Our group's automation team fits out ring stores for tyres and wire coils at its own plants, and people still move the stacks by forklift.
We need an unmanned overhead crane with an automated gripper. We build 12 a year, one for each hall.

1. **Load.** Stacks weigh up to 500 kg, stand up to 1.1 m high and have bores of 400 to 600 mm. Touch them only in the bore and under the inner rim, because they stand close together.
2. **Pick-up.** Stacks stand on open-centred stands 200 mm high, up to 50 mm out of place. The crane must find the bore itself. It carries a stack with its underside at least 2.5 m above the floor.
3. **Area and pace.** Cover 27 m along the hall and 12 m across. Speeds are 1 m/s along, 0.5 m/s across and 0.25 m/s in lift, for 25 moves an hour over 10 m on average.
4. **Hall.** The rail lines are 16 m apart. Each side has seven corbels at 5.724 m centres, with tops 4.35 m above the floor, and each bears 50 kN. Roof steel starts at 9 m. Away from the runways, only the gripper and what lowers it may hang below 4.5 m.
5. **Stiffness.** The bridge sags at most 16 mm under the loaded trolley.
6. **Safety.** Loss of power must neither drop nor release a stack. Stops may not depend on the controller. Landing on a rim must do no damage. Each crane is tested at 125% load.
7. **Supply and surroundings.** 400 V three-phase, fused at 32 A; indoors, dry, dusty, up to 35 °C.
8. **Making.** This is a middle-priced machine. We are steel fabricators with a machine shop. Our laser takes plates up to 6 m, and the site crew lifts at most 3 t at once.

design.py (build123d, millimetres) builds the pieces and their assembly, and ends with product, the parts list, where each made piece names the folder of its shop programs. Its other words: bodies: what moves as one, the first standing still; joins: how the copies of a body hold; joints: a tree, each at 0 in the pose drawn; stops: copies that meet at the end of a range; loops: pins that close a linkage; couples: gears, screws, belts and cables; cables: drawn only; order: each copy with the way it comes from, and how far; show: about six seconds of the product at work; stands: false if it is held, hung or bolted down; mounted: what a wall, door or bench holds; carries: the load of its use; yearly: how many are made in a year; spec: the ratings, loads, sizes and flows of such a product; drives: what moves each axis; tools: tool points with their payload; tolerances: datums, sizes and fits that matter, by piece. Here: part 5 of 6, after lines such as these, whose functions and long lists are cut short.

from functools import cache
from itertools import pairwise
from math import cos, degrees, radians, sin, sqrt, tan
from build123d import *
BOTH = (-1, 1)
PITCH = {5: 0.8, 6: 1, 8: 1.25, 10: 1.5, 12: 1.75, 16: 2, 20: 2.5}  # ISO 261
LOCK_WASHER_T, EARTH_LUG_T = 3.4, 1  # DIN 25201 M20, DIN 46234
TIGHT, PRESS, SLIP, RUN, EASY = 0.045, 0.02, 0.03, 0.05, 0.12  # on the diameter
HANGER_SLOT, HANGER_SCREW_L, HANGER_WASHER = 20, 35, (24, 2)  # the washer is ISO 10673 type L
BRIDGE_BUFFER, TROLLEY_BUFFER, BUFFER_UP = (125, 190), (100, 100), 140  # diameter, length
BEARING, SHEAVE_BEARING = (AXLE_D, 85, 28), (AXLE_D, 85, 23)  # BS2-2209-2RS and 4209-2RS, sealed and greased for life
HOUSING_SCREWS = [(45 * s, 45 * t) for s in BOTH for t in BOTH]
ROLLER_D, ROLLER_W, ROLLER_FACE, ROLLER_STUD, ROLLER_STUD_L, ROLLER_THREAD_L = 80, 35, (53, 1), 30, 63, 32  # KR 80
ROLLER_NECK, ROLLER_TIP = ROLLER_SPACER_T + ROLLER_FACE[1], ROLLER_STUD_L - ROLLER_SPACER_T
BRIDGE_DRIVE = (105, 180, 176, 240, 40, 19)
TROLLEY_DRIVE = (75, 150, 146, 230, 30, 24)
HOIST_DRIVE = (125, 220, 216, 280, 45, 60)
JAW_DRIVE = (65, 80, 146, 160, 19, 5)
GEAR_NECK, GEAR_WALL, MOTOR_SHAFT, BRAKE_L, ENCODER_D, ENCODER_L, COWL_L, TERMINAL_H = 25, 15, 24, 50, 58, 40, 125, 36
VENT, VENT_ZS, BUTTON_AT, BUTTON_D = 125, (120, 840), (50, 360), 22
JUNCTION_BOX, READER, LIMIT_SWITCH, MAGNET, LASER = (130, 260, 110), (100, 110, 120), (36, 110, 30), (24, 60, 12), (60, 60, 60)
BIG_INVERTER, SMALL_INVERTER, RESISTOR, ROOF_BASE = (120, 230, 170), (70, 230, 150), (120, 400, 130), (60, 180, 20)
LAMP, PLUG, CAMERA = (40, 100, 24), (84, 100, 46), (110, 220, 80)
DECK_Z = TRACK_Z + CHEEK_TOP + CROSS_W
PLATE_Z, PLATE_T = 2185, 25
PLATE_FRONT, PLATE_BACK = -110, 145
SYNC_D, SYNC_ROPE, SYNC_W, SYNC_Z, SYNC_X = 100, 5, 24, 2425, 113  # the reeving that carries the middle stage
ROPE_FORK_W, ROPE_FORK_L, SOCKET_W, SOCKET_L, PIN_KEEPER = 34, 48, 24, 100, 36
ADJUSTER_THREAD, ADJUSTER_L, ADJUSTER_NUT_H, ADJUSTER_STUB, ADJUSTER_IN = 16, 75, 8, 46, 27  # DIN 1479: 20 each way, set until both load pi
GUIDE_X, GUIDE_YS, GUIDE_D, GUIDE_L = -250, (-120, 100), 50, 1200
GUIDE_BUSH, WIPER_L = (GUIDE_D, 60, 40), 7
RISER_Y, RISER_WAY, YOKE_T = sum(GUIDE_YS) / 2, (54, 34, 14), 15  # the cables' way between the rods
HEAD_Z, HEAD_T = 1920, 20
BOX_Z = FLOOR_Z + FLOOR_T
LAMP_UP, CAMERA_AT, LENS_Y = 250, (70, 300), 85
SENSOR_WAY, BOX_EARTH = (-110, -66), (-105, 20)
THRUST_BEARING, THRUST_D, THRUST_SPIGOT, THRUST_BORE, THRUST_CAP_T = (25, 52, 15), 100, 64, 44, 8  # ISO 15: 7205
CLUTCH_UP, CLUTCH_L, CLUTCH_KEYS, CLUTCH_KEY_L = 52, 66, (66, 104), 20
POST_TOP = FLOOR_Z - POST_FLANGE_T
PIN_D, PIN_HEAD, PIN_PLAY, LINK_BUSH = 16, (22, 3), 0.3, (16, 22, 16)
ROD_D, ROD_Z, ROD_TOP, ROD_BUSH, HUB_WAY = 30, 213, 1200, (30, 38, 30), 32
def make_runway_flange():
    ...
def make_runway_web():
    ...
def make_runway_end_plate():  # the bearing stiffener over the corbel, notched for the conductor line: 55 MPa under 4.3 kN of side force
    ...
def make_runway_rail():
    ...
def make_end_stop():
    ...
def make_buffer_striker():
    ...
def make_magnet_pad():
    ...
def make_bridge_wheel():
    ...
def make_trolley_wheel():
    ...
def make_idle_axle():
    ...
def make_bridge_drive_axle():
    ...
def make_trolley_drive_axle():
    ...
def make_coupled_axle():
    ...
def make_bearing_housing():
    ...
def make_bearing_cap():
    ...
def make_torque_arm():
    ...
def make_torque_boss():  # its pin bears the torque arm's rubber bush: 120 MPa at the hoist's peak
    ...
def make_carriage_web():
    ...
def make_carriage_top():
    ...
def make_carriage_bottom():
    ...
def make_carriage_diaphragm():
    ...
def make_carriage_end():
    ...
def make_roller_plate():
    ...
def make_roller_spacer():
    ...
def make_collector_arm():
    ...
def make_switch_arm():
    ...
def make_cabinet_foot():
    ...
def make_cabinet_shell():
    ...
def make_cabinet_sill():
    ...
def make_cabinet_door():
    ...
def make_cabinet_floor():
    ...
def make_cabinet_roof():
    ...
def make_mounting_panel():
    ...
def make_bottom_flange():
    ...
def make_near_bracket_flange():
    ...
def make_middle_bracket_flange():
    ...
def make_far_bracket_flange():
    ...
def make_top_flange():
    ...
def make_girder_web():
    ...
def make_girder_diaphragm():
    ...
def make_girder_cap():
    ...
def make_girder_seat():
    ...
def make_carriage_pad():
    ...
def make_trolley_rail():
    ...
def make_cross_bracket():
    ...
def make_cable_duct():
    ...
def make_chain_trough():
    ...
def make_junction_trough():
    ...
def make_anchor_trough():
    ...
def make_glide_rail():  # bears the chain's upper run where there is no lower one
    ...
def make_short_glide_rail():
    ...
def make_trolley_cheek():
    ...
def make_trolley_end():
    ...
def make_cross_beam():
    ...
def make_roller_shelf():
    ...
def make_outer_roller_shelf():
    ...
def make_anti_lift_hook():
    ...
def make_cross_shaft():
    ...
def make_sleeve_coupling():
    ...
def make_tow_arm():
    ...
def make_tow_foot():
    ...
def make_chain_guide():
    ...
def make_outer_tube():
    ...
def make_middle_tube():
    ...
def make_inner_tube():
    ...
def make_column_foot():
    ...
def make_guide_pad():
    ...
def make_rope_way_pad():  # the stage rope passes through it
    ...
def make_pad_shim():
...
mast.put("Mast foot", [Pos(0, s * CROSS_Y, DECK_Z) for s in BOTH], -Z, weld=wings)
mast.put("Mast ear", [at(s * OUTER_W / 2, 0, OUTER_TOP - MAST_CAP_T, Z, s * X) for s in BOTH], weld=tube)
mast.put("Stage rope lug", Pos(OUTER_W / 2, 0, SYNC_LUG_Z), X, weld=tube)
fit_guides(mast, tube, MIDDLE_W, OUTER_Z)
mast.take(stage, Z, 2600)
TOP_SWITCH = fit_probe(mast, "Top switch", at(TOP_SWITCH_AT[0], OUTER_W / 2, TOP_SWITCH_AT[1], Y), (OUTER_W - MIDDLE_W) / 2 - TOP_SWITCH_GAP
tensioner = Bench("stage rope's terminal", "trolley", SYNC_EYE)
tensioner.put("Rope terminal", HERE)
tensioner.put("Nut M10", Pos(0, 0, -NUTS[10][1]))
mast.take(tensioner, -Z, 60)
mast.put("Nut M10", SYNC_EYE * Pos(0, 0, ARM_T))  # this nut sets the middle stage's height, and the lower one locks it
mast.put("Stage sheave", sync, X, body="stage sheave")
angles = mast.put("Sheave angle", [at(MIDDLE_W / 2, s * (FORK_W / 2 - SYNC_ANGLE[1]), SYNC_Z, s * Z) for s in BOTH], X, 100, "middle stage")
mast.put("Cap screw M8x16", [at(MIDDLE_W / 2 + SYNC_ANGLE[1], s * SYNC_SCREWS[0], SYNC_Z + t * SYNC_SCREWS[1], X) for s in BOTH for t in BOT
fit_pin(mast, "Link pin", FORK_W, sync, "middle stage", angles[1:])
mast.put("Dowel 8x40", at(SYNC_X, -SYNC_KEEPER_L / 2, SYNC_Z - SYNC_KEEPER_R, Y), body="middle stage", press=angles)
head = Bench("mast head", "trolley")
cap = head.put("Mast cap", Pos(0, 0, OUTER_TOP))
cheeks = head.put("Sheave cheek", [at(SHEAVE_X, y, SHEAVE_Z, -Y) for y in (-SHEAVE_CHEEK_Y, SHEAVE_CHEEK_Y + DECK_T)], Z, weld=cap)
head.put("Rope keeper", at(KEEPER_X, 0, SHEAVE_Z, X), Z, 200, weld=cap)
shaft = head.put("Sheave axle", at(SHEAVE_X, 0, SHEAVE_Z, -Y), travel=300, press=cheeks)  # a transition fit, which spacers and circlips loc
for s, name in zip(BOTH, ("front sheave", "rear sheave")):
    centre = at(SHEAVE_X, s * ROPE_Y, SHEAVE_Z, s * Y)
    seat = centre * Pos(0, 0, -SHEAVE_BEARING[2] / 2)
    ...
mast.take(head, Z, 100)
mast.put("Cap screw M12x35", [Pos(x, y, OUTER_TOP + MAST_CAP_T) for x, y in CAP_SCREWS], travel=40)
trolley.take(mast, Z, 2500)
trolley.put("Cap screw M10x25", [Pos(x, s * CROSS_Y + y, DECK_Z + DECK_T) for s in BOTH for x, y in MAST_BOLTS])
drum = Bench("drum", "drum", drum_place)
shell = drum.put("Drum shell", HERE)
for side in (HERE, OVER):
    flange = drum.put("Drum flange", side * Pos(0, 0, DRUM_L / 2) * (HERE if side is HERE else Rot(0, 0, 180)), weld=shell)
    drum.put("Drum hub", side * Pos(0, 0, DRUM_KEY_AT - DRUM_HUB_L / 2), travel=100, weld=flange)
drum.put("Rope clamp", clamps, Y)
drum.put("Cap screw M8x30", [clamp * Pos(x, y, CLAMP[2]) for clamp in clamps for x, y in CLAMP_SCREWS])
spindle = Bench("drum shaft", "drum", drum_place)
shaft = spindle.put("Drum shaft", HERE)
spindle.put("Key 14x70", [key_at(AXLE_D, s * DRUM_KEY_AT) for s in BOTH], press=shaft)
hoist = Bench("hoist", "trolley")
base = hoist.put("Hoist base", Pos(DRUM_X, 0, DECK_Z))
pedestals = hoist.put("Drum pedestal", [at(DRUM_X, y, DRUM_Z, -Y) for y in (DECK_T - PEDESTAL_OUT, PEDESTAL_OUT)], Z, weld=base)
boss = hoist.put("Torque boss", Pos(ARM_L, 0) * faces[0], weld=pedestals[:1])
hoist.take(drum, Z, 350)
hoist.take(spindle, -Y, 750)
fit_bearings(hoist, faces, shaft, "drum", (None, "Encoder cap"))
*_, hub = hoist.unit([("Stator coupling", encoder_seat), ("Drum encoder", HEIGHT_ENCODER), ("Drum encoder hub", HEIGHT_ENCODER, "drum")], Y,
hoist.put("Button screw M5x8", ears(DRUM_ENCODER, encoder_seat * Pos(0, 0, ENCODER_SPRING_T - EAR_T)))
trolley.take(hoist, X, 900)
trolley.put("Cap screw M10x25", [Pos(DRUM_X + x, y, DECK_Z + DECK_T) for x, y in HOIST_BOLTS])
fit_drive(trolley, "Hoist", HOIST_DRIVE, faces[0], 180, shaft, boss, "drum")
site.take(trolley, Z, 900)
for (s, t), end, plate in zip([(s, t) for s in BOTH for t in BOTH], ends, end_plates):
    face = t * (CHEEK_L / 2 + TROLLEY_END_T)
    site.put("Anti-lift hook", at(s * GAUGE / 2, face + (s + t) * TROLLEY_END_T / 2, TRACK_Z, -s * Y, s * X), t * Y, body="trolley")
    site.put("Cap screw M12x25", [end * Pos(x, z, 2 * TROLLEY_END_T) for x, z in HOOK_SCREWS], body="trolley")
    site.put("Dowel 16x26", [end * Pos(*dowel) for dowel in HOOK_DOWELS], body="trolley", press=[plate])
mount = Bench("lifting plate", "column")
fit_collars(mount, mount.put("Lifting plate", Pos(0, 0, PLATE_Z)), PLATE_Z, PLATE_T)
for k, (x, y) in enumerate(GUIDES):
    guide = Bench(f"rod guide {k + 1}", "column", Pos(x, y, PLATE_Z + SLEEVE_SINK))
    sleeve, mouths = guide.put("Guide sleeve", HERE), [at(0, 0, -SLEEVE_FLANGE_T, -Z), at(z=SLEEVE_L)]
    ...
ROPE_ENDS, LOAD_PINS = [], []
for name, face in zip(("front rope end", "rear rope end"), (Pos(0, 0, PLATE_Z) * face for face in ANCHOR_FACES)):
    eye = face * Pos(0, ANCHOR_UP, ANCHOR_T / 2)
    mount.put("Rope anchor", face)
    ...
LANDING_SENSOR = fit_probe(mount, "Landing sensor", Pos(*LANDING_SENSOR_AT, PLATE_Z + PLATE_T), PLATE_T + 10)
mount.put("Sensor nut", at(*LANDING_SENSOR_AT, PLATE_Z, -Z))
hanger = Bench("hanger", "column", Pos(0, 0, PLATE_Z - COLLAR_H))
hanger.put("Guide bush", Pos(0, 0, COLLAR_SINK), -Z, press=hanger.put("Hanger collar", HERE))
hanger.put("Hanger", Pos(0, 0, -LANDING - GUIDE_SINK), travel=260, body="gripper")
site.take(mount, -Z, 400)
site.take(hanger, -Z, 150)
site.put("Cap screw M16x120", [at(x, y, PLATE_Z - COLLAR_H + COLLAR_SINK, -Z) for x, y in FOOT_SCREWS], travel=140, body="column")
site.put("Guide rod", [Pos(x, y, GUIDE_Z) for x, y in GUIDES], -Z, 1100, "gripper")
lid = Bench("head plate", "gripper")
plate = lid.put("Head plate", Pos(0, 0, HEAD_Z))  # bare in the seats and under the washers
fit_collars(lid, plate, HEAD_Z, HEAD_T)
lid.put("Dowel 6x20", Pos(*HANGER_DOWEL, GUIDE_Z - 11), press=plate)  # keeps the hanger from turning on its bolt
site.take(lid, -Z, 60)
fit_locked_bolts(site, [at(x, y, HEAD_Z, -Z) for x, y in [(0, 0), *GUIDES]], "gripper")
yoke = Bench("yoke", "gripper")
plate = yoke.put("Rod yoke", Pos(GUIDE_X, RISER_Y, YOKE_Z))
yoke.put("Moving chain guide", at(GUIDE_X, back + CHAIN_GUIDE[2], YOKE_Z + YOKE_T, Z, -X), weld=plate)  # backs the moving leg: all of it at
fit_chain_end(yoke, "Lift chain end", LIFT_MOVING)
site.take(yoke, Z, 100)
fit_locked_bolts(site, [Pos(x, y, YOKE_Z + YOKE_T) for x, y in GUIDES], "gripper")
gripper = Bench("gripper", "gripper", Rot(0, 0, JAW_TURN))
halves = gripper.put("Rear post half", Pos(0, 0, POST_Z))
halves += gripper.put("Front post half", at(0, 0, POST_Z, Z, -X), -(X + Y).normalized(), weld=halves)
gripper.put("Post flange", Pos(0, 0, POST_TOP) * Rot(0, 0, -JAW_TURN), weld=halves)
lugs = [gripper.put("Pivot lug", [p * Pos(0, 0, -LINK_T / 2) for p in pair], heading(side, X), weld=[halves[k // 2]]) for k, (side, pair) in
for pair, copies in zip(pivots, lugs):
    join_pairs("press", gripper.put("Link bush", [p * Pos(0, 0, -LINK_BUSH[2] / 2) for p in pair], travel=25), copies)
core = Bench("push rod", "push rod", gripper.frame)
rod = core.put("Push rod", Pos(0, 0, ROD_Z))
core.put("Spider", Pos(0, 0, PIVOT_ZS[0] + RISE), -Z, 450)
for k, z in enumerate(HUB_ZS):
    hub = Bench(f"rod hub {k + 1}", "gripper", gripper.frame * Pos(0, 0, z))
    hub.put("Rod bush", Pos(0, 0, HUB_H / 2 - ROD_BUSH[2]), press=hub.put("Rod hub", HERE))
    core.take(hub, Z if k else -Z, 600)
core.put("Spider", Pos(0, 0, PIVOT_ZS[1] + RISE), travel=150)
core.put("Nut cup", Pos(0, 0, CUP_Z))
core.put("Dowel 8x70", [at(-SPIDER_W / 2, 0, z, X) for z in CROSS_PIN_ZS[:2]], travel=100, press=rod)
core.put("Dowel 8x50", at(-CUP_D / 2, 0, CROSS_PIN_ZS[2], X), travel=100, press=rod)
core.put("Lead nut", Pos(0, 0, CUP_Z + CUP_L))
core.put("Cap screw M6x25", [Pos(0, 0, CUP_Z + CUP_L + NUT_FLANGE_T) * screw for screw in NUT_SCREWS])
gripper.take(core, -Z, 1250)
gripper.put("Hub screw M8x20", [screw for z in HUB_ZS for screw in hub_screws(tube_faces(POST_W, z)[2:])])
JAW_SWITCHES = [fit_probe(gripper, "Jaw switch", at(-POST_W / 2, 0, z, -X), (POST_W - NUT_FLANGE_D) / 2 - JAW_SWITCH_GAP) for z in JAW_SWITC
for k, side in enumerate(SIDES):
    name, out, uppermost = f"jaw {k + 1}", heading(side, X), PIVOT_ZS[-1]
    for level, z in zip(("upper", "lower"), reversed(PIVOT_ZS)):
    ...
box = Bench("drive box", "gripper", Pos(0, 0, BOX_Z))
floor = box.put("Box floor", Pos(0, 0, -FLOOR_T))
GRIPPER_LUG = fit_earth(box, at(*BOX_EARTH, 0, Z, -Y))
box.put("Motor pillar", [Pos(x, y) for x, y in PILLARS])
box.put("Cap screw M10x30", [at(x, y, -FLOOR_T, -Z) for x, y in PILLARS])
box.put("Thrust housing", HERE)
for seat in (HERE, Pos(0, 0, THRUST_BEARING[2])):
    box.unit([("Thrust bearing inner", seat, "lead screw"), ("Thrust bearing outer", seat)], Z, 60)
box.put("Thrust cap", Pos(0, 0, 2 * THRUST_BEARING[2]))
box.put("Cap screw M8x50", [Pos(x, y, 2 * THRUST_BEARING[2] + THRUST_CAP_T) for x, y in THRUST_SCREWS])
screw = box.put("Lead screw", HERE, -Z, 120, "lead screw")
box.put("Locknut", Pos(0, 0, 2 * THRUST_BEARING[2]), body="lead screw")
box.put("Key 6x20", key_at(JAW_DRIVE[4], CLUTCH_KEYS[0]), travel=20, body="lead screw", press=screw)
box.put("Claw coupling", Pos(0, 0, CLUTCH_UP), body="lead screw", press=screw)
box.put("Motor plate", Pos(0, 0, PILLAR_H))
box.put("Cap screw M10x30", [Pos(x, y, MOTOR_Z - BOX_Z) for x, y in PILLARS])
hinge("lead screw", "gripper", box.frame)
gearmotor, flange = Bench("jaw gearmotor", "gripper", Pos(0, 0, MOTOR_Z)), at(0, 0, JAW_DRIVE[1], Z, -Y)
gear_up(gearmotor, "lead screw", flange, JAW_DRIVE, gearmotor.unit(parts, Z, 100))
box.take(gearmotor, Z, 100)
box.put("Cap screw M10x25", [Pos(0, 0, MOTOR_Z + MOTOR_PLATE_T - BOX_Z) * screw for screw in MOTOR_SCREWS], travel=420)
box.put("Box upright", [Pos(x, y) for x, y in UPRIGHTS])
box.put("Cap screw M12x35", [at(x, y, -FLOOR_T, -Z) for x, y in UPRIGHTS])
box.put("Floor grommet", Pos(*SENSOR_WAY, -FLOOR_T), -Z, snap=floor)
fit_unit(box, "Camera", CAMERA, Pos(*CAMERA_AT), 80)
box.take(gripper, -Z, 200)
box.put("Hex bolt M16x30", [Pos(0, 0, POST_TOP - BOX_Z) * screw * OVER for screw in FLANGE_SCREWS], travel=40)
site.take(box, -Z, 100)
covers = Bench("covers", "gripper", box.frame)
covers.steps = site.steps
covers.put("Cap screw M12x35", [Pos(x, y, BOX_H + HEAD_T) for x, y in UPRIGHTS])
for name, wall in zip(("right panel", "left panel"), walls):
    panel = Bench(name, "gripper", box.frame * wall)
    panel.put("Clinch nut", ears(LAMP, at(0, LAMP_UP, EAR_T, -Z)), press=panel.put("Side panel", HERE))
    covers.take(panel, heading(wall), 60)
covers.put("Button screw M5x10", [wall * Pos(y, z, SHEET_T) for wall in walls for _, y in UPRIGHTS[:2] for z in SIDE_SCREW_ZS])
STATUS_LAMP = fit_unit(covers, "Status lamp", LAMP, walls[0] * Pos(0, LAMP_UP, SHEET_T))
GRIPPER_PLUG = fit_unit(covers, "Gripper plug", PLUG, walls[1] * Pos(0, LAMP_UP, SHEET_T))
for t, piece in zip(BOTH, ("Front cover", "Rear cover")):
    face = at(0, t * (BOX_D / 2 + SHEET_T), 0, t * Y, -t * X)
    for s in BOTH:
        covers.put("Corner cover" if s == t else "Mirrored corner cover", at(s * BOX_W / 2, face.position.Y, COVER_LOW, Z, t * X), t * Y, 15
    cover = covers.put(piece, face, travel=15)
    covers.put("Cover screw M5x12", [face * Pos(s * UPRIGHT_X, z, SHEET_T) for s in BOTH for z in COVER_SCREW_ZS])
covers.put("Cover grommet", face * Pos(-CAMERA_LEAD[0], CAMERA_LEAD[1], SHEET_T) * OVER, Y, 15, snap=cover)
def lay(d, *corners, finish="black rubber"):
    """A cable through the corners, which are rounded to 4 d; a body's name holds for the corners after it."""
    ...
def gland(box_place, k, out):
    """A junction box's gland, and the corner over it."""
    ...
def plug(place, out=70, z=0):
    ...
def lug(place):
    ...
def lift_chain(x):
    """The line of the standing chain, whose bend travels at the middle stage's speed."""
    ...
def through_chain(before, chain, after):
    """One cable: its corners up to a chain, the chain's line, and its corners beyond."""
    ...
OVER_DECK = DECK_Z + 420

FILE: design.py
for k, (x, lead) in enumerate(zip((-8, 8), PLUG_GLANDS)):  # jaw motor, bus
    leaves, chain, x = gland(TROLLEY_BOX, 3 - k, OVER_DECK - DECK_Z - 60 + 20 * k), lift_chain(x), GUIDE_X + x
    y = chain[0][1].Y
    through_chain([*leaves, (-380 - 20 * k, 260, leaves[1].Z), (-380 - 20 * k, y + 240, DECK_Z + 40 + 20 * k), (x, y + 100, DECK_Z + 40 + 20 * k), (x, y, DECK_Z + 40 + 20 * k)], chain,
                  [(x, RISER_Y, HEAD_Z - 35), *plug(GRIPPER_PLUG * lead, 120)])
OVER_PLATE = PLATE_Z + PLATE_T + 60
for x, y, way in ((-19, -6, [*plug(LOAD_PINS[0], 30)[::-1], (-170, PLATE_FRONT - 60, OVER_PLATE)]), (-19, 6, [*plug(LOAD_PINS[1], 30)[::-1], (-150, PLATE_BACK + 50, OVER_PLATE)]),
                  (19, 0, [*plug(LANDING_SENSOR, 40)[::-1], (100, 112, OVER_PLATE), (-130, 112, OVER_PLATE)])):
    x, y = GUIDE_X + x, RISER_Y + y
    lay(5, "column", *way, (-170, RISER_Y + 6 * (y - RISER_Y), OVER_PLATE), (x, RISER_Y + 2 * (y - RISER_Y), OVER_PLATE), (x, y, PLATE_Z), "gripper", (x, y, HEAD_Z + HEAD_T), (x, y, HEAD_Z - 25),
        *[point(GRIPPER_PLUG, RISER_Y - y, PLUG[1] / 2 + up, 36) for up in (150, 0)])
INSIDE_PLUG = GRIPPER_PLUG * Rot(0, 180, 0)
lay(10, "gripper", *[point(INSIDE_PLUG, 0, 25, z) for z in (0, 36)], (-90, -90, SOCKETS["lead screw"].position.Z + 45), *plug(SOCKETS["lead screw"], 45))
lay(5, "gripper", *[point(INSIDE_PLUG, 8, 0, z) for z in (0, 25)], (-95, 100, BOX_Z + LAMP_UP), (95, 100, BOX_Z + LAMP_UP), *plug(STATUS_LAMP * OVER, 25))
lay(5, "gripper", *[point(INSIDE_PLUG, 8, -25, z) for z in (0, 25)], (-70, 115, BOX_Z + 190), (0, 115, BOX_Z + 90),
    *[(CAMERA_LEAD[0], y, BOX_Z + CAMERA_LEAD[1]) for y in (115, CAMERA_AT[1] - CAMERA[1] / 2)])
lay(4, "gripper", *lug(GRIPPER_LUG), point(GRIPPER_LUG, 25, -7, 100), *[point(INSIDE_PLUG, 0, -35, z) for z in (17, 0)])
for s, switch in zip(BOTH, JAW_SWITCHES):
    x, y = SENSOR_WAY[0], SENSOR_WAY[1] + 2.5 * s
    lay(4, "gripper", *plug(switch, 22 - 4 * s)[::-1], (x, y, POST_TOP - 15), (x, y, BOX_Z + 40), (x - 2, y + 10, BOX_Z + 160), *[point(INSIDE_PLUG, -8, 10 * s - 20, z) for z in (17, 0)])


# ======== Pieces

S235, S355, C45, CRMO, SHAFTING = "mild steel S235", "structural steel S355", "steel C45", "alloy steel 42CrMo4", "hardened shaft steel"
IRON, BRONZE, ALUMINIUM, ACETAL = "ductile iron", "phosphor bronze", "aluminium 6061-T6", "acetal (POM)"
YELLOW, ORANGE, BLACK, GREY, LIGHT, BLUE = "#d9a21b paint", "#ee5a28 paint", "#1d2430 paint", "#6f767c paint", "#cfd2cf paint", "#222c40 paint"
ZINC, BARE, CHROME, BLACKENED, PALE = "zinc steel", "steel", "chrome", "blackened steel", "light grey plastic"
LEAD_SCREW = "lead screw Tr30x6 with machined end and bronze flange nut"
CAM_ENCODER = "multi-turn absolute hollow-shaft encoder with four geared limit cams, clamp ring and stator coupling, 24 V"


def made(material, finish, *names):
    return {name: {"folder": name.lower().replace(" ", "_").replace("-", "_"), "material": material, "finish": finish} for name in names}


def bought(name, finish=BARE, material="steel", **more):
    return {"bought": name, "finish": finish, "material": material, **more}


def electrical(name, grams, finish="#1c2028 plastic", **more):
    return bought(name, finish, "PA6-GF30 V0", grams=grams, **more)


def thread(d, pitch, z0, z1, male=True, x=0, y=0):
    return {"male": male, "d": d, "pitch": pitch, "from": [x, y, z0], "to": [x, y, z1]}


def adjuster_thread(z0, z1, male=True):
    return thread(ADJUSTER_THREAD, PITCH[ADJUSTER_THREAD], z0, z1, male)


def gearmotor_pieces(axis, name, kg, tapped=HOUSING_SCREWS):
    shares = {"gear case": (28, BLUE), "gear output": (16, BARE), "motor stator": (34, BLUE), "motor rotor": (13, BARE), "motor brake": (8, BLACKENED)}
    parts = {f"{axis} {part}": bought(name, finish, grams=10 * kg * share) for part, (share, finish) in shares.items()}
    parts[f"{axis} motor encoder"] = bought(name, "aluminium", grams=280)
    parts[f"{axis} gear case"]["threads"] = [thread(12, PITCH[12], 0, 22, False, x, y) for x, y in tapped]
    return parts


PIECES = {
    **made(S355, GREY, "Runway flange", "Runway web", "Runway end plate", "Magnet pad"),
    **made(S355, BARE, "Runway rail", "Trolley rail"),
    **made(IRON, BARE, "Bridge wheel", "Trolley wheel"),
    **made(CRMO, BARE, "Idle axle", "Bridge drive axle", "Trolley drive axle", "Coupled axle", "Drum shaft", "Sheave axle"),
    **made(C45, BARE, "Rope sheave", "Push rod", "Spider", "Nut cup", "Thrust housing"),
    **made(S355, YELLOW, "End stop", "Torque arm", "Torque boss", "Carriage web", "Carriage top", "Carriage bottom", "Carriage diaphragm",
           "Carriage end", "Carriage pad", "Roller plate", "Collector arm", "Cabinet foot", "Bottom flange", "Near bracket flange",
           "Middle bracket flange", "Far bracket flange", "Top flange", "Girder web", "Girder diaphragm", "Girder cap", "Girder seat",
           "Trolley cheek", "Trolley end", "Cross beam", "Roller shelf", "Anti-lift hook", "Tow arm", "Tow foot", "Hoist base", "Drum pedestal",
           "Outer roller shelf", "Switch arm", "Buffer striker"),
    **made(S235, YELLOW, "Cross bracket", "Cable duct", "Chain trough", "Junction trough", "Anchor trough", "Glide rail", "Short glide rail",
           "Chain guide"),
    **made(S355, BLACK, "Bearing housing", "Outer tube", "Middle tube", "Inner tube", "Column foot", "Stop bar", "Stage rope lug", "Mast wing",
           "Mast foot", "Mast ear", "Mast cap", "Sheave cheek", "Rope keeper", "Drum shell", "Drum flange", "Drum hub", "Lifting plate", "Rod yoke",
           "Stop plug", "Hanger collar", "Head plate", "Box floor", "Motor plate"),
    **made(S235, BLACK, "Sheave angle", "Box upright", "Side panel"),
    "Moving chain guide": {"folder": "chain_guide", "material": S235, "finish": BLACK},
    **made(S235, LIGHT, "Cabinet shell", "Cabinet sill", "Cabinet door", "Cabinet floor", "Cabinet roof", "Mounting panel"),
    **made(S235, ORANGE, "Corner cover", "Mirrored corner cover", "Front cover", "Rear cover"),
    **made(S235, ZINC, "Bearing cap", "Encoder cap", "Sheave spacer", "Rope clamp", "Thrust cap", "Motor pillar", "Rear post half", "Front post half",
           "Jaw", "Toe rib", "Jaw spacer"),
    **made(S355, ZINC, "Roller spacer", "Rope anchor", "Post flange", "Pivot lug", "Slider fork", "Long link", "Short link"),
    **made(CRMO, ZINC, "Link pin", "Jaw pin", "Toe"),
    **made(C45, BLACKENED, "Cross shaft", "Sleeve coupling"),
    **made(S355, BLACKENED, "Guide sleeve"),

    **made(SHAFTING, CHROME, "Guide rod"),
    **made(CRMO, CHROME, "Hanger"),
    **made(BRONZE, "bronze", "Guide pad", "Rope way pad", "Pad shim"),
    **made(ALUMINIUM, "aluminium", "Rod hub"),
    **made(ACETAL, "black plastic", "Stage sheave"),
    "Cap screw M6x25": {"bought": "ISO4762 M6x25"},
    "Cap screw M8x12": {"bought": "ISO4762 M8x12"},
    "Cap screw M8x16": {"bought": "ISO4762 M8x16"},
    "Cap screw M8x30": {"bought": "ISO4762 M8x30"},
    "Cap screw M8x50": {"bought": "ISO4762 M8x50"},
    "Cap screw M10x20": {"bought": "ISO4762 M10x20"},
    "Cap screw M10x25": {"bought": "ISO4762 M10x25"},
    "Cap screw M10x30": {"bought": "ISO4762 M10x30"},
    "Cap screw M10x35": {"bought": "ISO4762 M10x35"},
    "Cap screw M12x25": {"bought": "ISO4762 M12x25"},
    "Cap screw M12x35": {"bought": "ISO4762 M12x35"},
    "Cap screw M16x120": {"bought": "ISO4762 M16x120"},
    "Hub screw M8x20": {"bought": "ISO4762 M8x20", "finish": BLACKENED},
    "Washer screw M8x35": bought("socket cap screw with captive washer 24 x 2, ISO 10644 M8x35", ZINC,
                                 threads=[thread(8, PITCH[8], 0, HANGER_WASHER[1] - HANGER_SCREW_L)]),
    "Hex bolt M12x20": {"bought": "ISO4017 M12x20", "finish": BLACKENED},
    "Hex bolt M16x30": {"bought": "ISO4017 M16x30", "finish": BLACKENED},
    "Hex bolt M16x45": {"bought": "ISO4017 M16x45"},
    "Hex bolt M20x40": {"bought": "ISO4017 M20x40"},
    "Hex bolt M20x50": {"bought": "ISO4017 M20x50"},
    "Button screw M5x8": {"bought": "ISO7380 M5x8"},
    "Button screw M5x10": {"bought": "ISO7380 M5x10"},
    "Button screw M5x16": {"bought": "ISO7380 M5x16"},
    "Button screw M5x20": {"bought": "ISO7380 M5x20"},
    "Button screw M6x10": {"bought": "ISO7380 M6x10"},
    "Button screw M6x16": {"bought": "ISO7380 M6x16"},
    "Cover screw M5x12": {"bought": "ISO7380 M5x12", "finish": BLACKENED},
    "Sunk screw M8x16": {"bought": "ISO10642 M8x16"},
    "Sunk screw M8x30": {"bought": "ISO10642 M8x30"},
    "Clinch nut": {"bought": "CLINCH M5"},
    "Clinch stud M5x12": {"bought": "STUD M5x12"},
    "Clinch stud M5x15": {"bought": "STUD M5x15"},
    "Rivet nut": bought("closed-end spacer rivet nut M5, head 3.5", ZINC, set=True, threads=[thread(5, PITCH[5], *RIVET_NUT_THREAD, male=False)]),
    "Locknut M5": {"bought": "ISO7040 M5"},
    "Locknut M6": {"bought": "ISO7040 M6"},
    "Nut M10": {"bought": "ISO4032 M10"},
    "Nut M16": {"bought": "ISO4032 M16"},
    "Lock washer M20": bought("pair of wedge lock washers DIN 25201 M20", ZINC),
    "Earth lug": bought("earth ring terminal DIN 46234 5-6", "nickel", "copper"),
    "Set screw M8x12": {"bought": "ISO4026 M8x12"},
    "Dowel 6x20": {"bought": "ISO2338 6x20"},
    "Dowel 8x40": {"bought": "ISO2338 8x40"},
    "Dowel 8x50": {"bought": "ISO2338 8x50"},
    "Dowel 8x70": {"bought": "ISO2338 8x70"},
    "Dowel 16x26": {"bought": "ISO2338 16x26"},
    "Dowel 16x40": {"bought": "ISO2338 16x40"},
    "Key 6x20": bought("parallel key DIN 6885 A 6 x 6 x 20"),
    "Key 8x70": bought("parallel key DIN 6885 A 8 x 7 x 70"),
    "Key 12x70": bought("parallel key DIN 6885 A 12 x 8 x 70"),
    "Key 14x50": bought("parallel key DIN 6885 A 14 x 9 x 50"),
    "Key 14x70": bought("parallel key DIN 6885 A 14 x 9 x 70"),
    "Key 14x140": bought("parallel key DIN 6885 A 14 x 9 x 140"),
    "Circlip 16": bought("circlip DIN 471 16", BLACKENED, "spring steel", flexible=True),
    "Circlip 20": bought("circlip DIN 471 20", BLACKENED, "spring steel"),
    "Circlip 30": bought("circlip DIN 471 30", BLACKENED, "spring steel", flexible=True),
    "Circlip 40": bought("circlip DIN 471 40", BLACKENED, "spring steel", flexible=True),
    "Circlip 45": bought("circlip DIN 471 45", BLACKENED, "spring steel", flexible=True),
    "Bore circlip": bought("circlip DIN 472 85", BLACKENED, "spring steel", flexible=True),
    "Roller bearing inner": bought("sealed spherical roller bearing BS2-2209-2RS, 45 x 85 x 28", grams=290),
    "Roller bearing outer": bought("sealed spherical roller bearing BS2-2209-2RS, 45 x 85 x 28", grams=290),
    "Sheave bearing inner": bought("sealed double-row ball bearing 4209, 45 x 85 x 23", grams=270),
    "Sheave bearing outer": bought("sealed double-row ball bearing 4209, 45 x 85 x 23", grams=270),
    "Thrust bearing inner": bought("sealed angular contact ball bearing 7205, 25 x 52 x 15", grams=65),
    "Thrust bearing outer": bought("sealed angular contact ball bearing 7205, 25 x 52 x 15", grams=65),
    "Link bush": bought("sintered bronze bush 16 x 22 x 16", "bronze", "sintered bronze"),
    "Rod bush": bought("sintered bronze bush 30 x 38 x 30", "bronze", "sintered bronze"),
    "Guide bush": bought("sintered bronze bush 50 x 60 x 40", "bronze", "sintered bronze"),
    "Arm bush": bought("silent block 30 x 60 x 40/44, bonded between steel sleeves, 15 kN radial", BLACKENED, grams=340),
    "Wiper": bought("metal-cased rod wiper 50 x 60 x 7", "black rubber", "TPU"),
    "Grease nipple": bought("flush drive-in grease nipple 6 x 6", "brass", "brass"),
    "Roller stud": bought("stud track roller KR 80", grams=800, threads=[thread(ROLLER_STUD, 1.5, ROLLER_TIP - ROLLER_THREAD_L, ROLLER_TIP)]),
    "Roller ring": bought("stud track roller KR 80", BLACKENED, grams=800),
    "Roller nut": bought("thin nut M30 x 1.5", ZINC, threads=[thread(ROLLER_STUD, 1.5, 0, 15, male=False)]),
    "Bridge buffer": bought("cellular polyurethane crane buffer 125 x 190 with M12 stud", "black rubber", "TPU", grams=1500, threads=[thread(12, 1.75, 0, -16)]),
    "Trolley buffer": bought("cellular polyurethane crane buffer 100 x 100 with M12 stud", "black rubber", "TPU", grams=700, threads=[thread(12, 1.75, 0, -16)]),
    "Lead screw": bought(LEAD_SCREW, threads=[thread(THRUST_BEARING[0], 1.5, 28, CLUTCH_UP)]),
    "Lead nut": bought(LEAD_SCREW, "bronze", BRONZE),
    "Locknut": bought("self-locking slotted nut GUK M25 x 1.5", threads=[thread(THRUST_BEARING[0], 1.5, 0, LOCKNUT_H, male=False)]),
    "Claw coupling": bought("steel claw coupling, keyed bores 19, 42 Nm", grams=450),
    "Wedge socket": bought("wedge socket EN 13411-7 for 8 mm rope, with M16 stud", ZINC, grams=650, threads=[adjuster_thread(0, -ADJUSTER_STUB)]),
    "Rope fork": bought("forged fork end with left-hand M16 stud", ZINC, grams=500, threads=[adjuster_thread(ROPE_FORK_L, ROPE_FORK_L + ADJUSTER_STUB)]),
    "Rope adjuster": bought("hexagon turnbuckle nut DIN 1479 M16", ZINC, threads=[adjuster_thread(0, ADJUSTER_L, male=False)]),
    "Thin nut M16": {"bought": "ISO4035 M16"},
    "Left-hand locknut": bought("thin nut M16, left-hand", ZINC, threads=[adjuster_thread(0, ADJUSTER_NUT_H, male=False)]),
    "Rope terminal": bought("screw-on threaded terminal M10 for 5 mm rope", "stainless steel", threads=[thread(10, PITCH[10], *ROPE_TERMINAL[1:])]),
    "Rope ferrule": bought("end stop ferrule, swaged on the 5 mm rope", ZINC),
    "Load pin": bought("load measuring pin 20 mm with keeper, 20 kN, 24 V, 4 to 20 mA", "stainless steel", grams=170),
    "Drum encoder": electrical(CAM_ENCODER, 650),
    "Drum encoder hub": bought(CAM_ENCODER, grams=70),
    "Stator coupling": bought(CAM_ENCODER, "stainless steel", "stainless spring steel 301", grams=9, flexible=True),
    "Junction box": electrical("junction box IP65 with terminals and 16 glands", 1900),
    "Barcode reader": electrical("barcode position reader, 24 V 4 W", 700),
    "Limit switch": electrical("two-channel bistable magnetic sensor, range 25 mm, 24 V", 150),
    "Distance laser": electrical("laser distance sensor 50 m, 24 V 2 W", 280),
    "Large inverter": electrical("frequency inverter 400 V 5.5 kW 14 A with brake chopper, safe torque off and safe speed", 3500),
    "Bridge inverter": electrical("frequency inverter 400 V 3 kW 7.5 A with brake chopper, safe torque off and safe speed", 1900),
    "Small inverter": electrical("frequency inverter 400 V 1.5 kW 4 A with brake chopper, safe torque off and safe speed", 1700),
    "Brake resistor": electrical("braking resistor on feet, five separate banks, 2 kW in all, with thermal cut-out", 5500, ZINC),
    "Beacon": electrical("LED warning beacon 24 V 3 W", 300, "orange plastic"),
    "Antenna": electrical("twin roof antenna with two leads", 250, PALE),
    "Status lamp": electrical("LED status lamp 24 V 1 W", 80, "#c8505a plastic"),
    "Gripper plug": electrical("keyed modular plug and socket 400 V 16 A with locking lever", 350),
    "Camera": electrical("3D camera with Ethernet, 24 V 10 W", 1600),
    "Jaw switch": electrical("inductive proximity sensor M12 x 1, for steel only, 2.5 mm, 24 V", 30, threads=[thread(12, 1, 0, PROBE_L - 10)]),
    "Top switch": electrical("inductive safety proximity sensor M12 x 1, 4 mm, 24 V", 30, threads=[thread(12, 1, 0, PROBE_L - 10)]),
    "Landing sensor": electrical("ultrasonic sensor M12 x 1, 400 mm, 24 V", 30, "nickel", threads=[thread(12, 1, 0, PROBE_L - 10)]),
    "Sensor nut": bought("sensor locknut M12 x 1", "nickel", threads=[thread(12, 1, 0, 4, male=False)]),
    "Floor grommet": bought("long rubber grommet for an 18 hole", "black rubber", "rubber EPDM"),
    "Cover grommet": bought("rubber grommet for an 18 hole, bore 5", "black rubber", "rubber EPDM"),
    "Roof grommet": bought("rubber grommet for an 18 hole, bore 6", "black rubber", "rubber EPDM"),
    "Trough grommet": bought("rubber grommet for an 18 hole, bore 13", "black rubber", "rubber EPDM"),
    "Cable collar": bought("oval push-in grommet for a 54 x 34 hole", "black rubber", "rubber EPDM"),
    "Door gasket": bought("self-adhesive EPDM foam strip 10 x 5, cut and butted", "black rubber", "EPDM foam"),
    "Hinge pin": bought("weld-on lift-off hinge 12 x 60, half with the pin", LIGHT),
    "Hinge socket": bought("weld-on lift-off hinge 12 x 60, half with the socket", LIGHT),
    "DIN rail": bought("DIN rail 35 x 7.5 x 400", ZINC),
    "Circuit breaker": electrical("three-pole circuit breaker 400 V 32 A", 380, PALE),
    "Hoist breaker": electrical("three-pole circuit breaker 400 V 16 A", 340, PALE),
    "Branch breaker": electrical("three-pole circuit breaker 400 V 10 A", 340, PALE),
    "Control breaker": electrical("three-pole circuit breaker 400 V 6 A", 340, PALE),
    "Contactor": electrical("safety contactor 400 V 32 A, coil 24 V", 550, PALE),
    "Brake rectifiers": electrical("five brake rectifiers with relays and fuses, 400 V to 180 V 1 A", 380, PALE),
    "Terminal row": electrical("three-tier terminal blocks with earth and fuse terminals", 350, PALE),
    "Power supply": electrical("power supply 400 V to 24 V 10 A", 900, PALE),
    "Controller": electrical("programmable controller with Ethernet and 32 inputs and outputs, 24 V 12 W", 600, PALE),
    "Safety relay": electrical("configurable safety relay 24 V, 32 inputs and 8 safe outputs", 550, PALE),
    "Stop receiver": electrical("safety radio receiver 24 V 3 W with two forced-guided contacts", 300, PALE),
    "Wireless client": electrical("industrial wireless client, 24 V 6 W", 350, PALE),
    "Load amplifier": electrical("two-channel load limiter 24 V", 150, PALE),
    "Cable entry": electrical("cable entry strip IP54 with sixteen clamping membranes", 200),
    "Filter fan": electrical("filter fan 125 mm, 24 V 8 W", 500, PALE),
    "Exit filter": electrical("exit filter 125 mm", 200, PALE),
    "Stop button": electrical("emergency stop mushroom head 22 mm", 50, "red plastic", threads=[thread(BUTTON_D, 1, 0, -16)]),
    "Main switch handle": electrical("lockable rotary handle 22 mm", 70, "red plastic", threads=[thread(BUTTON_D, 1, 0, -16)]),
    "Stop contacts": electrical("contact block, two forced-opening contacts 24 V", 40, threads=[thread(BUTTON_D, 1, 0, 18, male=False)]),
    "Main switch": electrical("three-pole load switch 400 V 40 A", 220, threads=[thread(BUTTON_D, 1, 0, 18, male=False)]),
    "Conductor line": electrical("insulated four-pole conductor line 400 V 100 A with hangers", 13000, "orange plastic"),
    "Feed section": electrical("insulated four-pole conductor line 400 V 100 A with hangers and end feed", 13500, "orange plastic"),
    "Collector": electrical("four-pole sprung current collector 400 V 40 A", 900),
    "Switch magnet": bought("switching magnet 60 x 24 x 12 in a screw-on case", "black plastic", "PA6", grams=80),
    "Laser reflector": bought("reflector plate 200 x 200, foil on 3 mm aluminium", "white plastic", ALUMINIUM),
    "Barcode tape": bought("self-adhesive barcode tape 30 wide", "white plastic", "PET"),
    "Chain end": electrical("cable chain 140 wide: end bracket and links", 450),
    "Chain bend": electrical("cable chain 140 wide: links in the bend", 1100),
    "Lift chain end": electrical("cable chain 60 wide: end bracket and links", 200),
    **gearmotor_pieces("Bridge", "bevel gearbox 19:1, bore 40, with motor 400 V 2.2 kW, brake and encoder", 62),
    **gearmotor_pieces("Trolley", "bevel gearbox 24:1, bore 30, with motor 400 V 0.75 kW, brake and encoder", 30),
    **gearmotor_pieces("Hoist", "bevel gearbox 60:1, bore 45, with motor 400 V 4 kW, brake and encoder", 110),
    **gearmotor_pieces("Jaw", "planetary gearbox 5:1 with motor 400 V 0.75 kW, brake and absolute encoder", 21, []),
}

if __name__ == "__main__":
    assembly = Compound(children=[
        *[place * make_runway_flange() for place in AT["Runway flange"]],  # Runway flange
        *[place * make_runway_web() for place in AT["Runway web"]],  # Runway web
        *[place * make_runway_end_plate() for place in AT["Runway end plate"]],  # Runway end plate
        *[place * make_runway_rail() for place in AT["Runway rail"]],  # Runway rail
        *[place * make_end_stop() for place in AT["End stop"]],  # End stop
        *[place * make_buffer_striker() for place in AT["Buffer striker"]],  # Buffer striker
        *[place * make_magnet_pad() for place in AT["Magnet pad"]],  # Magnet pad
        *[place * make_bridge_wheel() for place in AT["Bridge wheel"]],  # Bridge wheel
        *[place * make_trolley_wheel() for place in AT["Trolley wheel"]],  # Trolley wheel
        *[place * make_idle_axle() for place in AT["Idle axle"]],  # Idle axle
        *[place * make_bridge_drive_axle() for place in AT["Bridge drive axle"]],  # Bridge drive axle
        *[place * make_trolley_drive_axle() for place in AT["Trolley drive axle"]],  # Trolley drive axle
        *[place * make_coupled_axle() for place in AT["Coupled axle"]],  # Coupled axle
        *[place * make_bearing_housing() for place in AT["Bearing housing"]],  # Bearing housing
        *[place * make_bearing_cap() for place in AT["Bearing cap"]],  # Bearing cap
        *[place * make_torque_arm() for place in AT["Torque arm"]],  # Torque arm
        *[place * make_torque_boss() for place in AT["Torque boss"]],  # Torque boss
        *[place * make_carriage_web() for place in AT["Carriage web"]],  # Carriage web
        *[place * make_carriage_top() for place in AT["Carriage top"]],  # Carriage top
        *[place * make_carriage_bottom() for place in AT["Carriage bottom"]],  # Carriage bottom
        *[place * make_carriage_diaphragm() for place in AT["Carriage diaphragm"]],  # Carriage diaphragm
        *[place * make_carriage_end() for place in AT["Carriage end"]],  # Carriage end
        *[place * make_roller_plate() for place in AT["Roller plate"]],  # Roller plate
        *[place * make_roller_spacer() for place in AT["Roller spacer"]],  # Roller spacer
        *[place * make_collector_arm() for place in AT["Collector arm"]],  # Collector arm
        *[place * make_switch_arm() for place in AT["Switch arm"]],  # Switch arm
        *[place * make_cabinet_foot() for place in AT["Cabinet foot"]],  # Cabinet foot
        *[place * make_cabinet_shell() for place in AT["Cabinet shell"]],  # Cabinet shell
        *[place * make_cabinet_sill() for place in AT["Cabinet sill"]],  # Cabinet sill
        *[place * make_cabinet_door() for place in AT["Cabinet door"]],  # Cabinet door
        *[place * make_cabinet_floor() for place in AT["Cabinet floor"]],  # Cabinet floor
        *[place * make_cabinet_roof() for place in AT["Cabinet roof"]],  # Cabinet roof
        *[place * make_mounting_panel() for place in AT["Mounting panel"]],  # Mounting panel
        *[place * make_bottom_flange() for place in AT["Bottom flange"]],  # Bottom flange
        *[place * make_near_bracket_flange() for place in AT["Near bracket flange"]],  # Near bracket flange
        *[place * make_middle_bracket_flange() for place in AT["Middle bracket flange"]],  # Middle bracket flange
        *[place * make_far_bracket_flange() for place in AT["Far bracket flange"]],  # Far bracket flange
        *[place * make_top_flange() for place in AT["Top flange"]],  # Top flange
        *[place * make_girder_web() for place in AT["Girder web"]],  # Girder web
        *[place * make_girder_diaphragm() for place in AT["Girder diaphragm"]],  # Girder diaphragm
        *[place * make_girder_cap() for place in AT["Girder cap"]],  # Girder cap
        *[place * make_girder_seat() for place in AT["Girder seat"]],  # Girder seat
        *[place * make_carriage_pad() for place in AT["Carriage pad"]],  # Carriage pad
        *[place * make_trolley_rail() for place in AT["Trolley rail"]],  # Trolley rail
        *[place * make_cross_bracket() for place in AT["Cross bracket"]],  # Cross bracket
        *[place * make_cable_duct() for place in AT["Cable duct"]],  # Cable duct
        *[place * make_chain_trough() for place in AT["Chain trough"]],  # Chain trough
        *[place * make_junction_trough() for place in AT["Junction trough"]],  # Junction trough
        *[place * make_anchor_trough() for place in AT["Anchor trough"]],  # Anchor trough
        *[place * make_glide_rail() for place in AT["Glide rail"]],  # Glide rail
        *[place * make_short_glide_rail() for place in AT["Short glide rail"]],  # Short glide rail
        *[place * make_trolley_cheek() for place in AT["Trolley cheek"]],  # Trolley cheek
        *[place * make_trolley_end() for place in AT["Trolley end"]],  # Trolley end
        *[place * make_cross_beam() for place in AT["Cross beam"]],  # Cross beam
        *[place * make_roller_shelf() for place in AT["Roller shelf"]],  # Roller shelf
        *[place * make_outer_roller_shelf() for place in AT["Outer roller shelf"]],  # Outer roller shelf
        *[place * make_anti_lift_hook() for place in AT["Anti-lift hook"]],  # Anti-lift hook
        *[place * make_cross_shaft() for place in AT["Cross shaft"]],  # Cross shaft
        *[place * make_sleeve_coupling() for place in AT["Sleeve coupling"]],  # Sleeve coupling
        *[place * make_tow_arm() for place in AT["Tow arm"]],  # Tow arm
        *[place * make_tow_foot() for place in AT["Tow foot"]],  # Tow foot
        *[place * make_chain_guide() for place in AT["Chain guide"]],  # Chain guide
        *[place * make_outer_tube() for place in AT["Outer tube"]],  # Outer tube
        *[place * make_middle_tube() for place in AT["Middle tube"]],  # Middle tube
        *[place * make_inner_tube() for place in AT["Inner tube"]],  # Inner tube
        *[place * make_column_foot() for place in AT["Column foot"]],  # Column foot
        *[place * make_guide_pad() for place in AT["Guide pad"]],  # Guide pad
        *[place * make_rope_way_pad() for place in AT["Rope way pad"]],  # Rope way pad
        *[place * make_pad_shim() for place in AT["Pad shim"]],  # Pad shim
        *[place * make_stop_bar() for place in AT["Stop bar"]],  # Stop bar
        *[place * make_stop_plug() for place in AT["Stop plug"]],  # Stop plug
        *[place * make_stage_sheave() for place in AT["Stage sheave"]],  # Stage sheave
        *[place * make_sheave_angle() for place in AT["Sheave angle"]],  # Sheave angle
        *[place * make_stage_rope_lug() for place in AT["Stage rope lug"]],  # Stage rope lug
        *[place * make_mast_wing() for place in AT["Mast wing"]],  # Mast wing
        *[place * make_mast_foot() for place in AT["Mast foot"]],  # Mast foot
        *[place * make_mast_ear() for place in AT["Mast ear"]],  # Mast ear
        *[place * make_mast_cap() for place in AT["Mast cap"]],  # Mast cap
        *[place * make_sheave_cheek() for place in AT["Sheave cheek"]],  # Sheave cheek
        *[place * make_rope_keeper() for place in AT["Rope keeper"]],  # Rope keeper
        *[place * make_sheave_axle() for place in AT["Sheave axle"]],  # Sheave axle
        *[place * make_sheave_spacer() for place in AT["Sheave spacer"]],  # Sheave spacer
        *[place * make_rope_sheave() for place in AT["Rope sheave"]],  # Rope sheave
        *[place * make_hoist_base() for place in AT["Hoist base"]],  # Hoist base
        *[place * make_drum_pedestal() for place in AT["Drum pedestal"]],  # Drum pedestal
        *[place * make_drum_shell() for place in AT["Drum shell"]],  # Drum shell
        *[place * make_drum_flange() for place in AT["Drum flange"]],  # Drum flange
        *[place * make_drum_hub() for place in AT["Drum hub"]],  # Drum hub
        *[place * make_drum_shaft() for place in AT["Drum shaft"]],  # Drum shaft
        *[place * make_rope_clamp() for place in AT["Rope clamp"]],  # Rope clamp
        *[place * make_encoder_cap() for place in AT["Encoder cap"]],  # Encoder cap
        *[place * make_lifting_plate() for place in AT["Lifting plate"]],  # Lifting plate
        *[place * make_rope_anchor() for place in AT["Rope anchor"]],  # Rope anchor
        *[place * make_guide_sleeve() for place in AT["Guide sleeve"]],  # Guide sleeve
        *[place * make_guide_rod() for place in AT["Guide rod"]],  # Guide rod
        *[place * make_rod_yoke() for place in AT["Rod yoke"]],  # Rod yoke
        *[place * make_chain_guide() for place in AT["Moving chain guide"]],  # Moving chain guide
        *[place * make_hanger_collar() for place in AT["Hanger collar"]],  # Hanger collar
        *[place * make_hanger() for place in AT["Hanger"]],  # Hanger
        *[place * make_head_plate() for place in AT["Head plate"]],  # Head plate
        *[place * make_box_floor() for place in AT["Box floor"]],  # Box floor
        *[place * make_box_upright() for place in AT["Box upright"]],  # Box upright
        *[place * make_corner_cover() for place in AT["Corner cover"]],  # Corner cover
        *[place * make_mirrored_corner_cover() for place in AT["Mirrored corner cover"]],  # Mirrored corner cover
        *[place * make_front_cover() for place in AT["Front cover"]],  # Front cover
        *[place * make_rear_cover() for place in AT["Rear cover"]],  # Rear cover
        *[place * make_side_panel() for place in AT["Side panel"]],  # Side panel
        *[place * make_thrust_housing() for place in AT["Thrust housing"]],  # Thrust housing
        *[place * make_thrust_cap() for place in AT["Thrust cap"]],  # Thrust cap
        *[place * make_motor_pillar() for place in AT["Motor pillar"]],  # Motor pillar
        *[place * make_motor_plate() for place in AT["Motor plate"]],  # Motor plate
        *[place * make_rear_post_half() for place in AT["Rear post half"]],  # Rear post half
        *[place * make_front_post_half() for place in AT["Front post half"]],  # Front post half
        *[place * make_post_flange() for place in AT["Post flange"]],  # Post flange
        *[place * make_pivot_lug() for place in AT["Pivot lug"]],  # Pivot lug
        *[place * make_rod_hub() for place in AT["Rod hub"]],  # Rod hub

        *[place * make_push_rod() for place in AT["Push rod"]],  # Push rod
        *[place * make_spider() for place in AT["Spider"]],  # Spider
        *[place * make_nut_cup() for place in AT["Nut cup"]],  # Nut cup
        *[place * make_slider_fork() for place in AT["Slider fork"]],  # Slider fork
        *[place * make_long_link() for place in AT["Long link"]],  # Long link
        *[place * make_short_link() for place in AT["Short link"]],  # Short link
        *[place * make_link_pin() for place in AT["Link pin"]],  # Link pin
        *[place * make_jaw_pin() for place in AT["Jaw pin"]],  # Jaw pin
        *[place * make_jaw_spacer() for place in AT["Jaw spacer"]],  # Jaw spacer
        *[place * make_jaw() for place in AT["Jaw"]],  # Jaw
        *[place * make_toe_rib() for place in AT["Toe rib"]],  # Toe rib
        *[place * make_toe() for place in AT["Toe"]],  # Toe
        *[place * make_cap_screw(6, 25) for place in AT["Cap screw M6x25"]],  # Cap screw M6x25
        *[place * make_cap_screw(8, 12) for place in AT["Cap screw M8x12"]],  # Cap screw M8x12
        *[place * make_cap_screw(8, 16) for place in AT["Cap screw M8x16"]],  # Cap screw M8x16
        *[place * make_cap_screw(8, 30) for place in AT["Cap screw M8x30"]],  # Cap screw M8x30
        *[place * make_cap_screw(8, 50) for place in AT["Cap screw M8x50"]],  # Cap screw M8x50
        *[place * make_cap_screw(10, 20) for place in AT["Cap screw M10x20"]],  # Cap screw M10x20
        *[place * make_cap_screw(10, 25) for place in AT["Cap screw M10x25"]],  # Cap screw M10x25
        *[place * make_cap_screw(10, 30) for place in AT["Cap screw M10x30"]],  # Cap screw M10x30
        *[place * make_cap_screw(10, 35) for place in AT["Cap screw M10x35"]],  # Cap screw M10x35
        *[place * make_cap_screw(12, 25) for place in AT["Cap screw M12x25"]],  # Cap screw M12x25
        *[place * make_cap_screw(12, 35) for place in AT["Cap screw M12x35"]],  # Cap screw M12x35
        *[place * make_cap_screw(16, 120) for place in AT["Cap screw M16x120"]],  # Cap screw M16x120
        *[place * make_cap_screw(8, 20) for place in AT["Hub screw M8x20"]],  # Hub screw M8x20
        *[place * make_washer_screw(8, HANGER_SCREW_L, *HANGER_WASHER) for place in AT["Washer screw M8x35"]],  # Washer screw M8x35
        *[place * make_hex_bolt(12, 20) for place in AT["Hex bolt M12x20"]],  # Hex bolt M12x20
        *[place * make_hex_bolt(16, 30) for place in AT["Hex bolt M16x30"]],  # Hex bolt M16x30
        *[place * make_hex_bolt(16, 45) for place in AT["Hex bolt M16x45"]],  # Hex bolt M16x45
        *[place * make_hex_bolt(20, 40) for place in AT["Hex bolt M20x40"]],  # Hex bolt M20x40
        *[place * make_hex_bolt(20, 50) for place in AT["Hex bolt M20x50"]],  # Hex bolt M20x50
        *[place * make_button_screw(5, 8) for place in AT["Button screw M5x8"]],  # Button screw M5x8
        *[place * make_button_screw(5, 10) for place in AT["Button screw M5x10"]],  # Button screw M5x10
        *[place * make_button_screw(5, 16) for place in AT["Button screw M5x16"]],  # Button screw M5x16
        *[place * make_button_screw(5, 20) for place in AT["Button screw M5x20"]],  # Button screw M5x20
        *[place * make_button_screw(6, 10) for place in AT["Button screw M6x10"]],  # Button screw M6x10
        *[place * make_button_screw(6, 16) for place in AT["Button screw M6x16"]],  # Button screw M6x16
        *[place * make_button_screw(5, 12) for place in AT["Cover screw M5x12"]],  # Cover screw M5x12
        *[place * make_sunk_screw(8, 16) for place in AT["Sunk screw M8x16"]],  # Sunk screw M8x16
        *[place * make_sunk_screw(8, 30) for place in AT["Sunk screw M8x30"]],  # Sunk screw M8x30
        *[place * make_clinch_nut() for place in AT["Clinch nut"]],  # Clinch nut
        *[place * make_clinch_stud(12) for place in AT["Clinch stud M5x12"]],  # Clinch stud M5x12
        *[place * make_clinch_stud(15) for place in AT["Clinch stud M5x15"]],  # Clinch stud M5x15
        *[place * make_rivet_nut() for place in AT["Rivet nut"]],  # Rivet nut
        *[place * make_nut(5, 1.5) for place in AT["Locknut M5"]],  # Locknut M5
        *[place * make_nut(6, 1.8) for place in AT["Locknut M6"]],  # Locknut M6
        *[place * make_nut(10) for place in AT["Nut M10"]],  # Nut M10
        *[place * make_nut(16) for place in AT["Nut M16"]],  # Nut M16
        *[place * make_washer(21.4, 30.7, LOCK_WASHER_T) for place in AT["Lock washer M20"]],  # Lock washer M20
        *[place * make_earth_lug() for place in AT["Earth lug"]],  # Earth lug
        *[place * make_set_screw(8, 12) for place in AT["Set screw M8x12"]],  # Set screw M8x12
        *[place * make_dowel(6, 20) for place in AT["Dowel 6x20"]],  # Dowel 6x20
        *[place * make_dowel(8, 40) for place in AT["Dowel 8x40"]],  # Dowel 8x40
        *[place * make_dowel(8, 50) for place in AT["Dowel 8x50"]],  # Dowel 8x50
        *[place * make_dowel(8, 70) for place in AT["Dowel 8x70"]],  # Dowel 8x70
        *[place * make_dowel(16, 26) for place in AT["Dowel 16x26"]],  # Dowel 16x26
        *[place * make_dowel(16, 40) for place in AT["Dowel 16x40"]],  # Dowel 16x40
        *[place * make_key(19, 20) for place in AT["Key 6x20"]],  # Key 6x20
        *[place * make_key(30, 70) for place in AT["Key 8x70"]],  # Key 8x70
        *[place * make_key(40, 70) for place in AT["Key 12x70"]],  # Key 12x70
        *[place * make_key(45, 50) for place in AT["Key 14x50"]],  # Key 14x50
        *[place * make_key(45, 70) for place in AT["Key 14x70"]],  # Key 14x70
        *[place * make_key(45, 140) for place in AT["Key 14x140"]],  # Key 14x140
        *[place * make_circlip(16) for place in AT["Circlip 16"]],  # Circlip 16
        *[place * make_circlip(20) for place in AT["Circlip 20"]],  # Circlip 20
        *[place * make_circlip(30) for place in AT["Circlip 30"]],  # Circlip 30
        *[place * make_circlip(40) for place in AT["Circlip 40"]],  # Circlip 40
        *[place * make_circlip(45) for place in AT["Circlip 45"]],  # Circlip 45
        *[place * make_bore_circlip() for place in AT["Bore circlip"]],  # Bore circlip
        *[place * make_inner_ring(*BEARING) for place in AT["Roller bearing inner"]],  # Roller bearing inner
        *[place * make_outer_ring(*BEARING) for place in AT["Roller bearing outer"]],  # Roller bearing outer
        *[place * make_inner_ring(*SHEAVE_BEARING) for place in AT["Sheave bearing inner"]],  # Sheave bearing inner
        *[place * make_outer_ring(*SHEAVE_BEARING) for place in AT["Sheave bearing outer"]],  # Sheave bearing outer
        *[place * make_inner_ring(*THRUST_BEARING) for place in AT["Thrust bearing inner"]],  # Thrust bearing inner
        *[place * make_outer_ring(*THRUST_BEARING) for place in AT["Thrust bearing outer"]],  # Thrust bearing outer
        *[place * make_bush(*LINK_BUSH) for place in AT["Link bush"]],  # Link bush
        *[place * make_bush(*ROD_BUSH) for place in AT["Rod bush"]],  # Rod bush
        *[place * make_bush(*GUIDE_BUSH, EASY) for place in AT["Guide bush"]],  # Guide bush
        *[place * make_arm_bush() for place in AT["Arm bush"]],  # Arm bush
        *[place * make_bush(*GUIDE_BUSH[:2], WIPER_L) for place in AT["Wiper"]],  # Wiper
        *[place * make_grease_nipple() for place in AT["Grease nipple"]],  # Grease nipple
        *[place * make_roller_stud() for place in AT["Roller stud"]],  # Roller stud
        *[place * make_roller_ring() for place in AT["Roller ring"]],  # Roller ring
        *[place * make_roller_nut() for place in AT["Roller nut"]],  # Roller nut
        *[place * make_buffer(*BRIDGE_BUFFER) for place in AT["Bridge buffer"]],  # Bridge buffer
        *[place * make_buffer(*TROLLEY_BUFFER) for place in AT["Trolley buffer"]],  # Trolley buffer
        *[place * make_lead_screw() for place in AT["Lead screw"]],  # Lead screw
        *[place * make_lead_nut() for place in AT["Lead nut"]],  # Lead nut
        *[place * make_locknut() for place in AT["Locknut"]],  # Locknut
        *[place * make_claw_coupling() for place in AT["Claw coupling"]],  # Claw coupling
        *[place * make_wedge_socket() for place in AT["Wedge socket"]],  # Wedge socket
        *[place * make_rope_fork() for place in AT["Rope fork"]],  # Rope fork
        *[place * make_adjuster_nut(ADJUSTER_L) for place in AT["Rope adjuster"]],  # Rope adjuster
        *[place * make_adjuster_nut(ADJUSTER_NUT_H) for place in AT["Thin nut M16"]],  # Thin nut M16
        *[place * make_adjuster_nut(ADJUSTER_NUT_H) for place in AT["Left-hand locknut"]],  # Left-hand locknut
        *[place * make_rope_terminal() for place in AT["Rope terminal"]],  # Rope terminal
        *[place * make_washer(SYNC_ROPE, 9.5, FERRULE_L) for place in AT["Rope ferrule"]],  # Rope ferrule
        *[place * make_load_pin() for place in AT["Load pin"]],  # Load pin
        *[place * make_gear_case(BRIDGE_DRIVE) for place in AT["Bridge gear case"]],  # Bridge gear case
        *[place * make_gear_output(BRIDGE_DRIVE) for place in AT["Bridge gear output"]],  # Bridge gear output
        *[place * make_motor_stator(BRIDGE_DRIVE) for place in AT["Bridge motor stator"]],  # Bridge motor stator
        *[place * make_motor_rotor(BRIDGE_DRIVE) for place in AT["Bridge motor rotor"]],  # Bridge motor rotor
        *[place * make_motor_brake(BRIDGE_DRIVE) for place in AT["Bridge motor brake"]],  # Bridge motor brake
        *[place * make_motor_encoder() for place in AT["Bridge motor encoder"]],  # Bridge motor encoder
        *[place * make_gear_case(TROLLEY_DRIVE) for place in AT["Trolley gear case"]],  # Trolley gear case
        *[place * make_gear_output(TROLLEY_DRIVE) for place in AT["Trolley gear output"]],  # Trolley gear output
        *[place * make_motor_stator(TROLLEY_DRIVE) for place in AT["Trolley motor stator"]],  # Trolley motor stator
        *[place * make_motor_rotor(TROLLEY_DRIVE) for place in AT["Trolley motor rotor"]],  # Trolley motor rotor
        *[place * make_motor_brake(TROLLEY_DRIVE) for place in AT["Trolley motor brake"]],  # Trolley motor brake
        *[place * make_motor_encoder() for place in AT["Trolley motor encoder"]],  # Trolley motor encoder
        *[place * make_gear_case(HOIST_DRIVE) for place in AT["Hoist gear case"]],  # Hoist gear case
        *[place * make_gear_output(HOIST_DRIVE) for place in AT["Hoist gear output"]],  # Hoist gear output
        *[place * make_motor_stator(HOIST_DRIVE) for place in AT["Hoist motor stator"]],  # Hoist motor stator
        *[place * make_motor_rotor(HOIST_DRIVE) for place in AT["Hoist motor rotor"]],  # Hoist motor rotor
        *[place * make_motor_brake(HOIST_DRIVE) for place in AT["Hoist motor brake"]],  # Hoist motor brake
        *[place * make_motor_encoder() for place in AT["Hoist motor encoder"]],  # Hoist motor encoder
        *[place * make_inline_case() for place in AT["Jaw gear case"]],  # Jaw gear case
        *[place * make_inline_output() for place in AT["Jaw gear output"]],  # Jaw gear output
        *[place * make_motor_stator(JAW_DRIVE) for place in AT["Jaw motor stator"]],  # Jaw motor stator
        *[place * make_motor_rotor(JAW_DRIVE, GEAR_WALL) for place in AT["Jaw motor rotor"]],  # Jaw motor rotor
        *[place * make_motor_brake(JAW_DRIVE) for place in AT["Jaw motor brake"]],  # Jaw motor brake
        *[place * make_motor_encoder() for place in AT["Jaw motor encoder"]],  # Jaw motor encoder
        *[place * make_drum_encoder() for place in AT["Drum encoder"]],  # Drum encoder
        *[place * make_encoder_hub() for place in AT["Drum encoder hub"]],  # Drum encoder hub
        *[place * make_stator_coupling() for place in AT["Stator coupling"]],  # Stator coupling
        *[place * make_junction_box() for place in AT["Junction box"]],  # Junction box
        *[place * make_barcode_reader() for place in AT["Barcode reader"]],  # Barcode reader
        *[place * make_sensor(LIMIT_SWITCH) for place in AT["Limit switch"]],  # Limit switch
        *[place * make_distance_laser() for place in AT["Distance laser"]],  # Distance laser
        *[place * make_inverter(BIG_INVERTER) for place in AT["Large inverter"]],  # Large inverter
        *[place * make_inverter(SMALL_INVERTER) for place in AT["Bridge inverter"]],  # Bridge inverter
        *[place * make_inverter(SMALL_INVERTER) for place in AT["Small inverter"]],  # Small inverter
        *[place * make_brake_resistor() for place in AT["Brake resistor"]],  # Brake resistor
        *[place * make_beacon() for place in AT["Beacon"]],  # Beacon
        *[place * make_antenna() for place in AT["Antenna"]],  # Antenna
        *[place * make_status_lamp() for place in AT["Status lamp"]],  # Status lamp
        *[place * make_gripper_plug() for place in AT["Gripper plug"]],  # Gripper plug
        *[place * make_camera() for place in AT["Camera"]],  # Camera
        *[place * make_probe() for place in AT["Jaw switch"]],  # Jaw switch
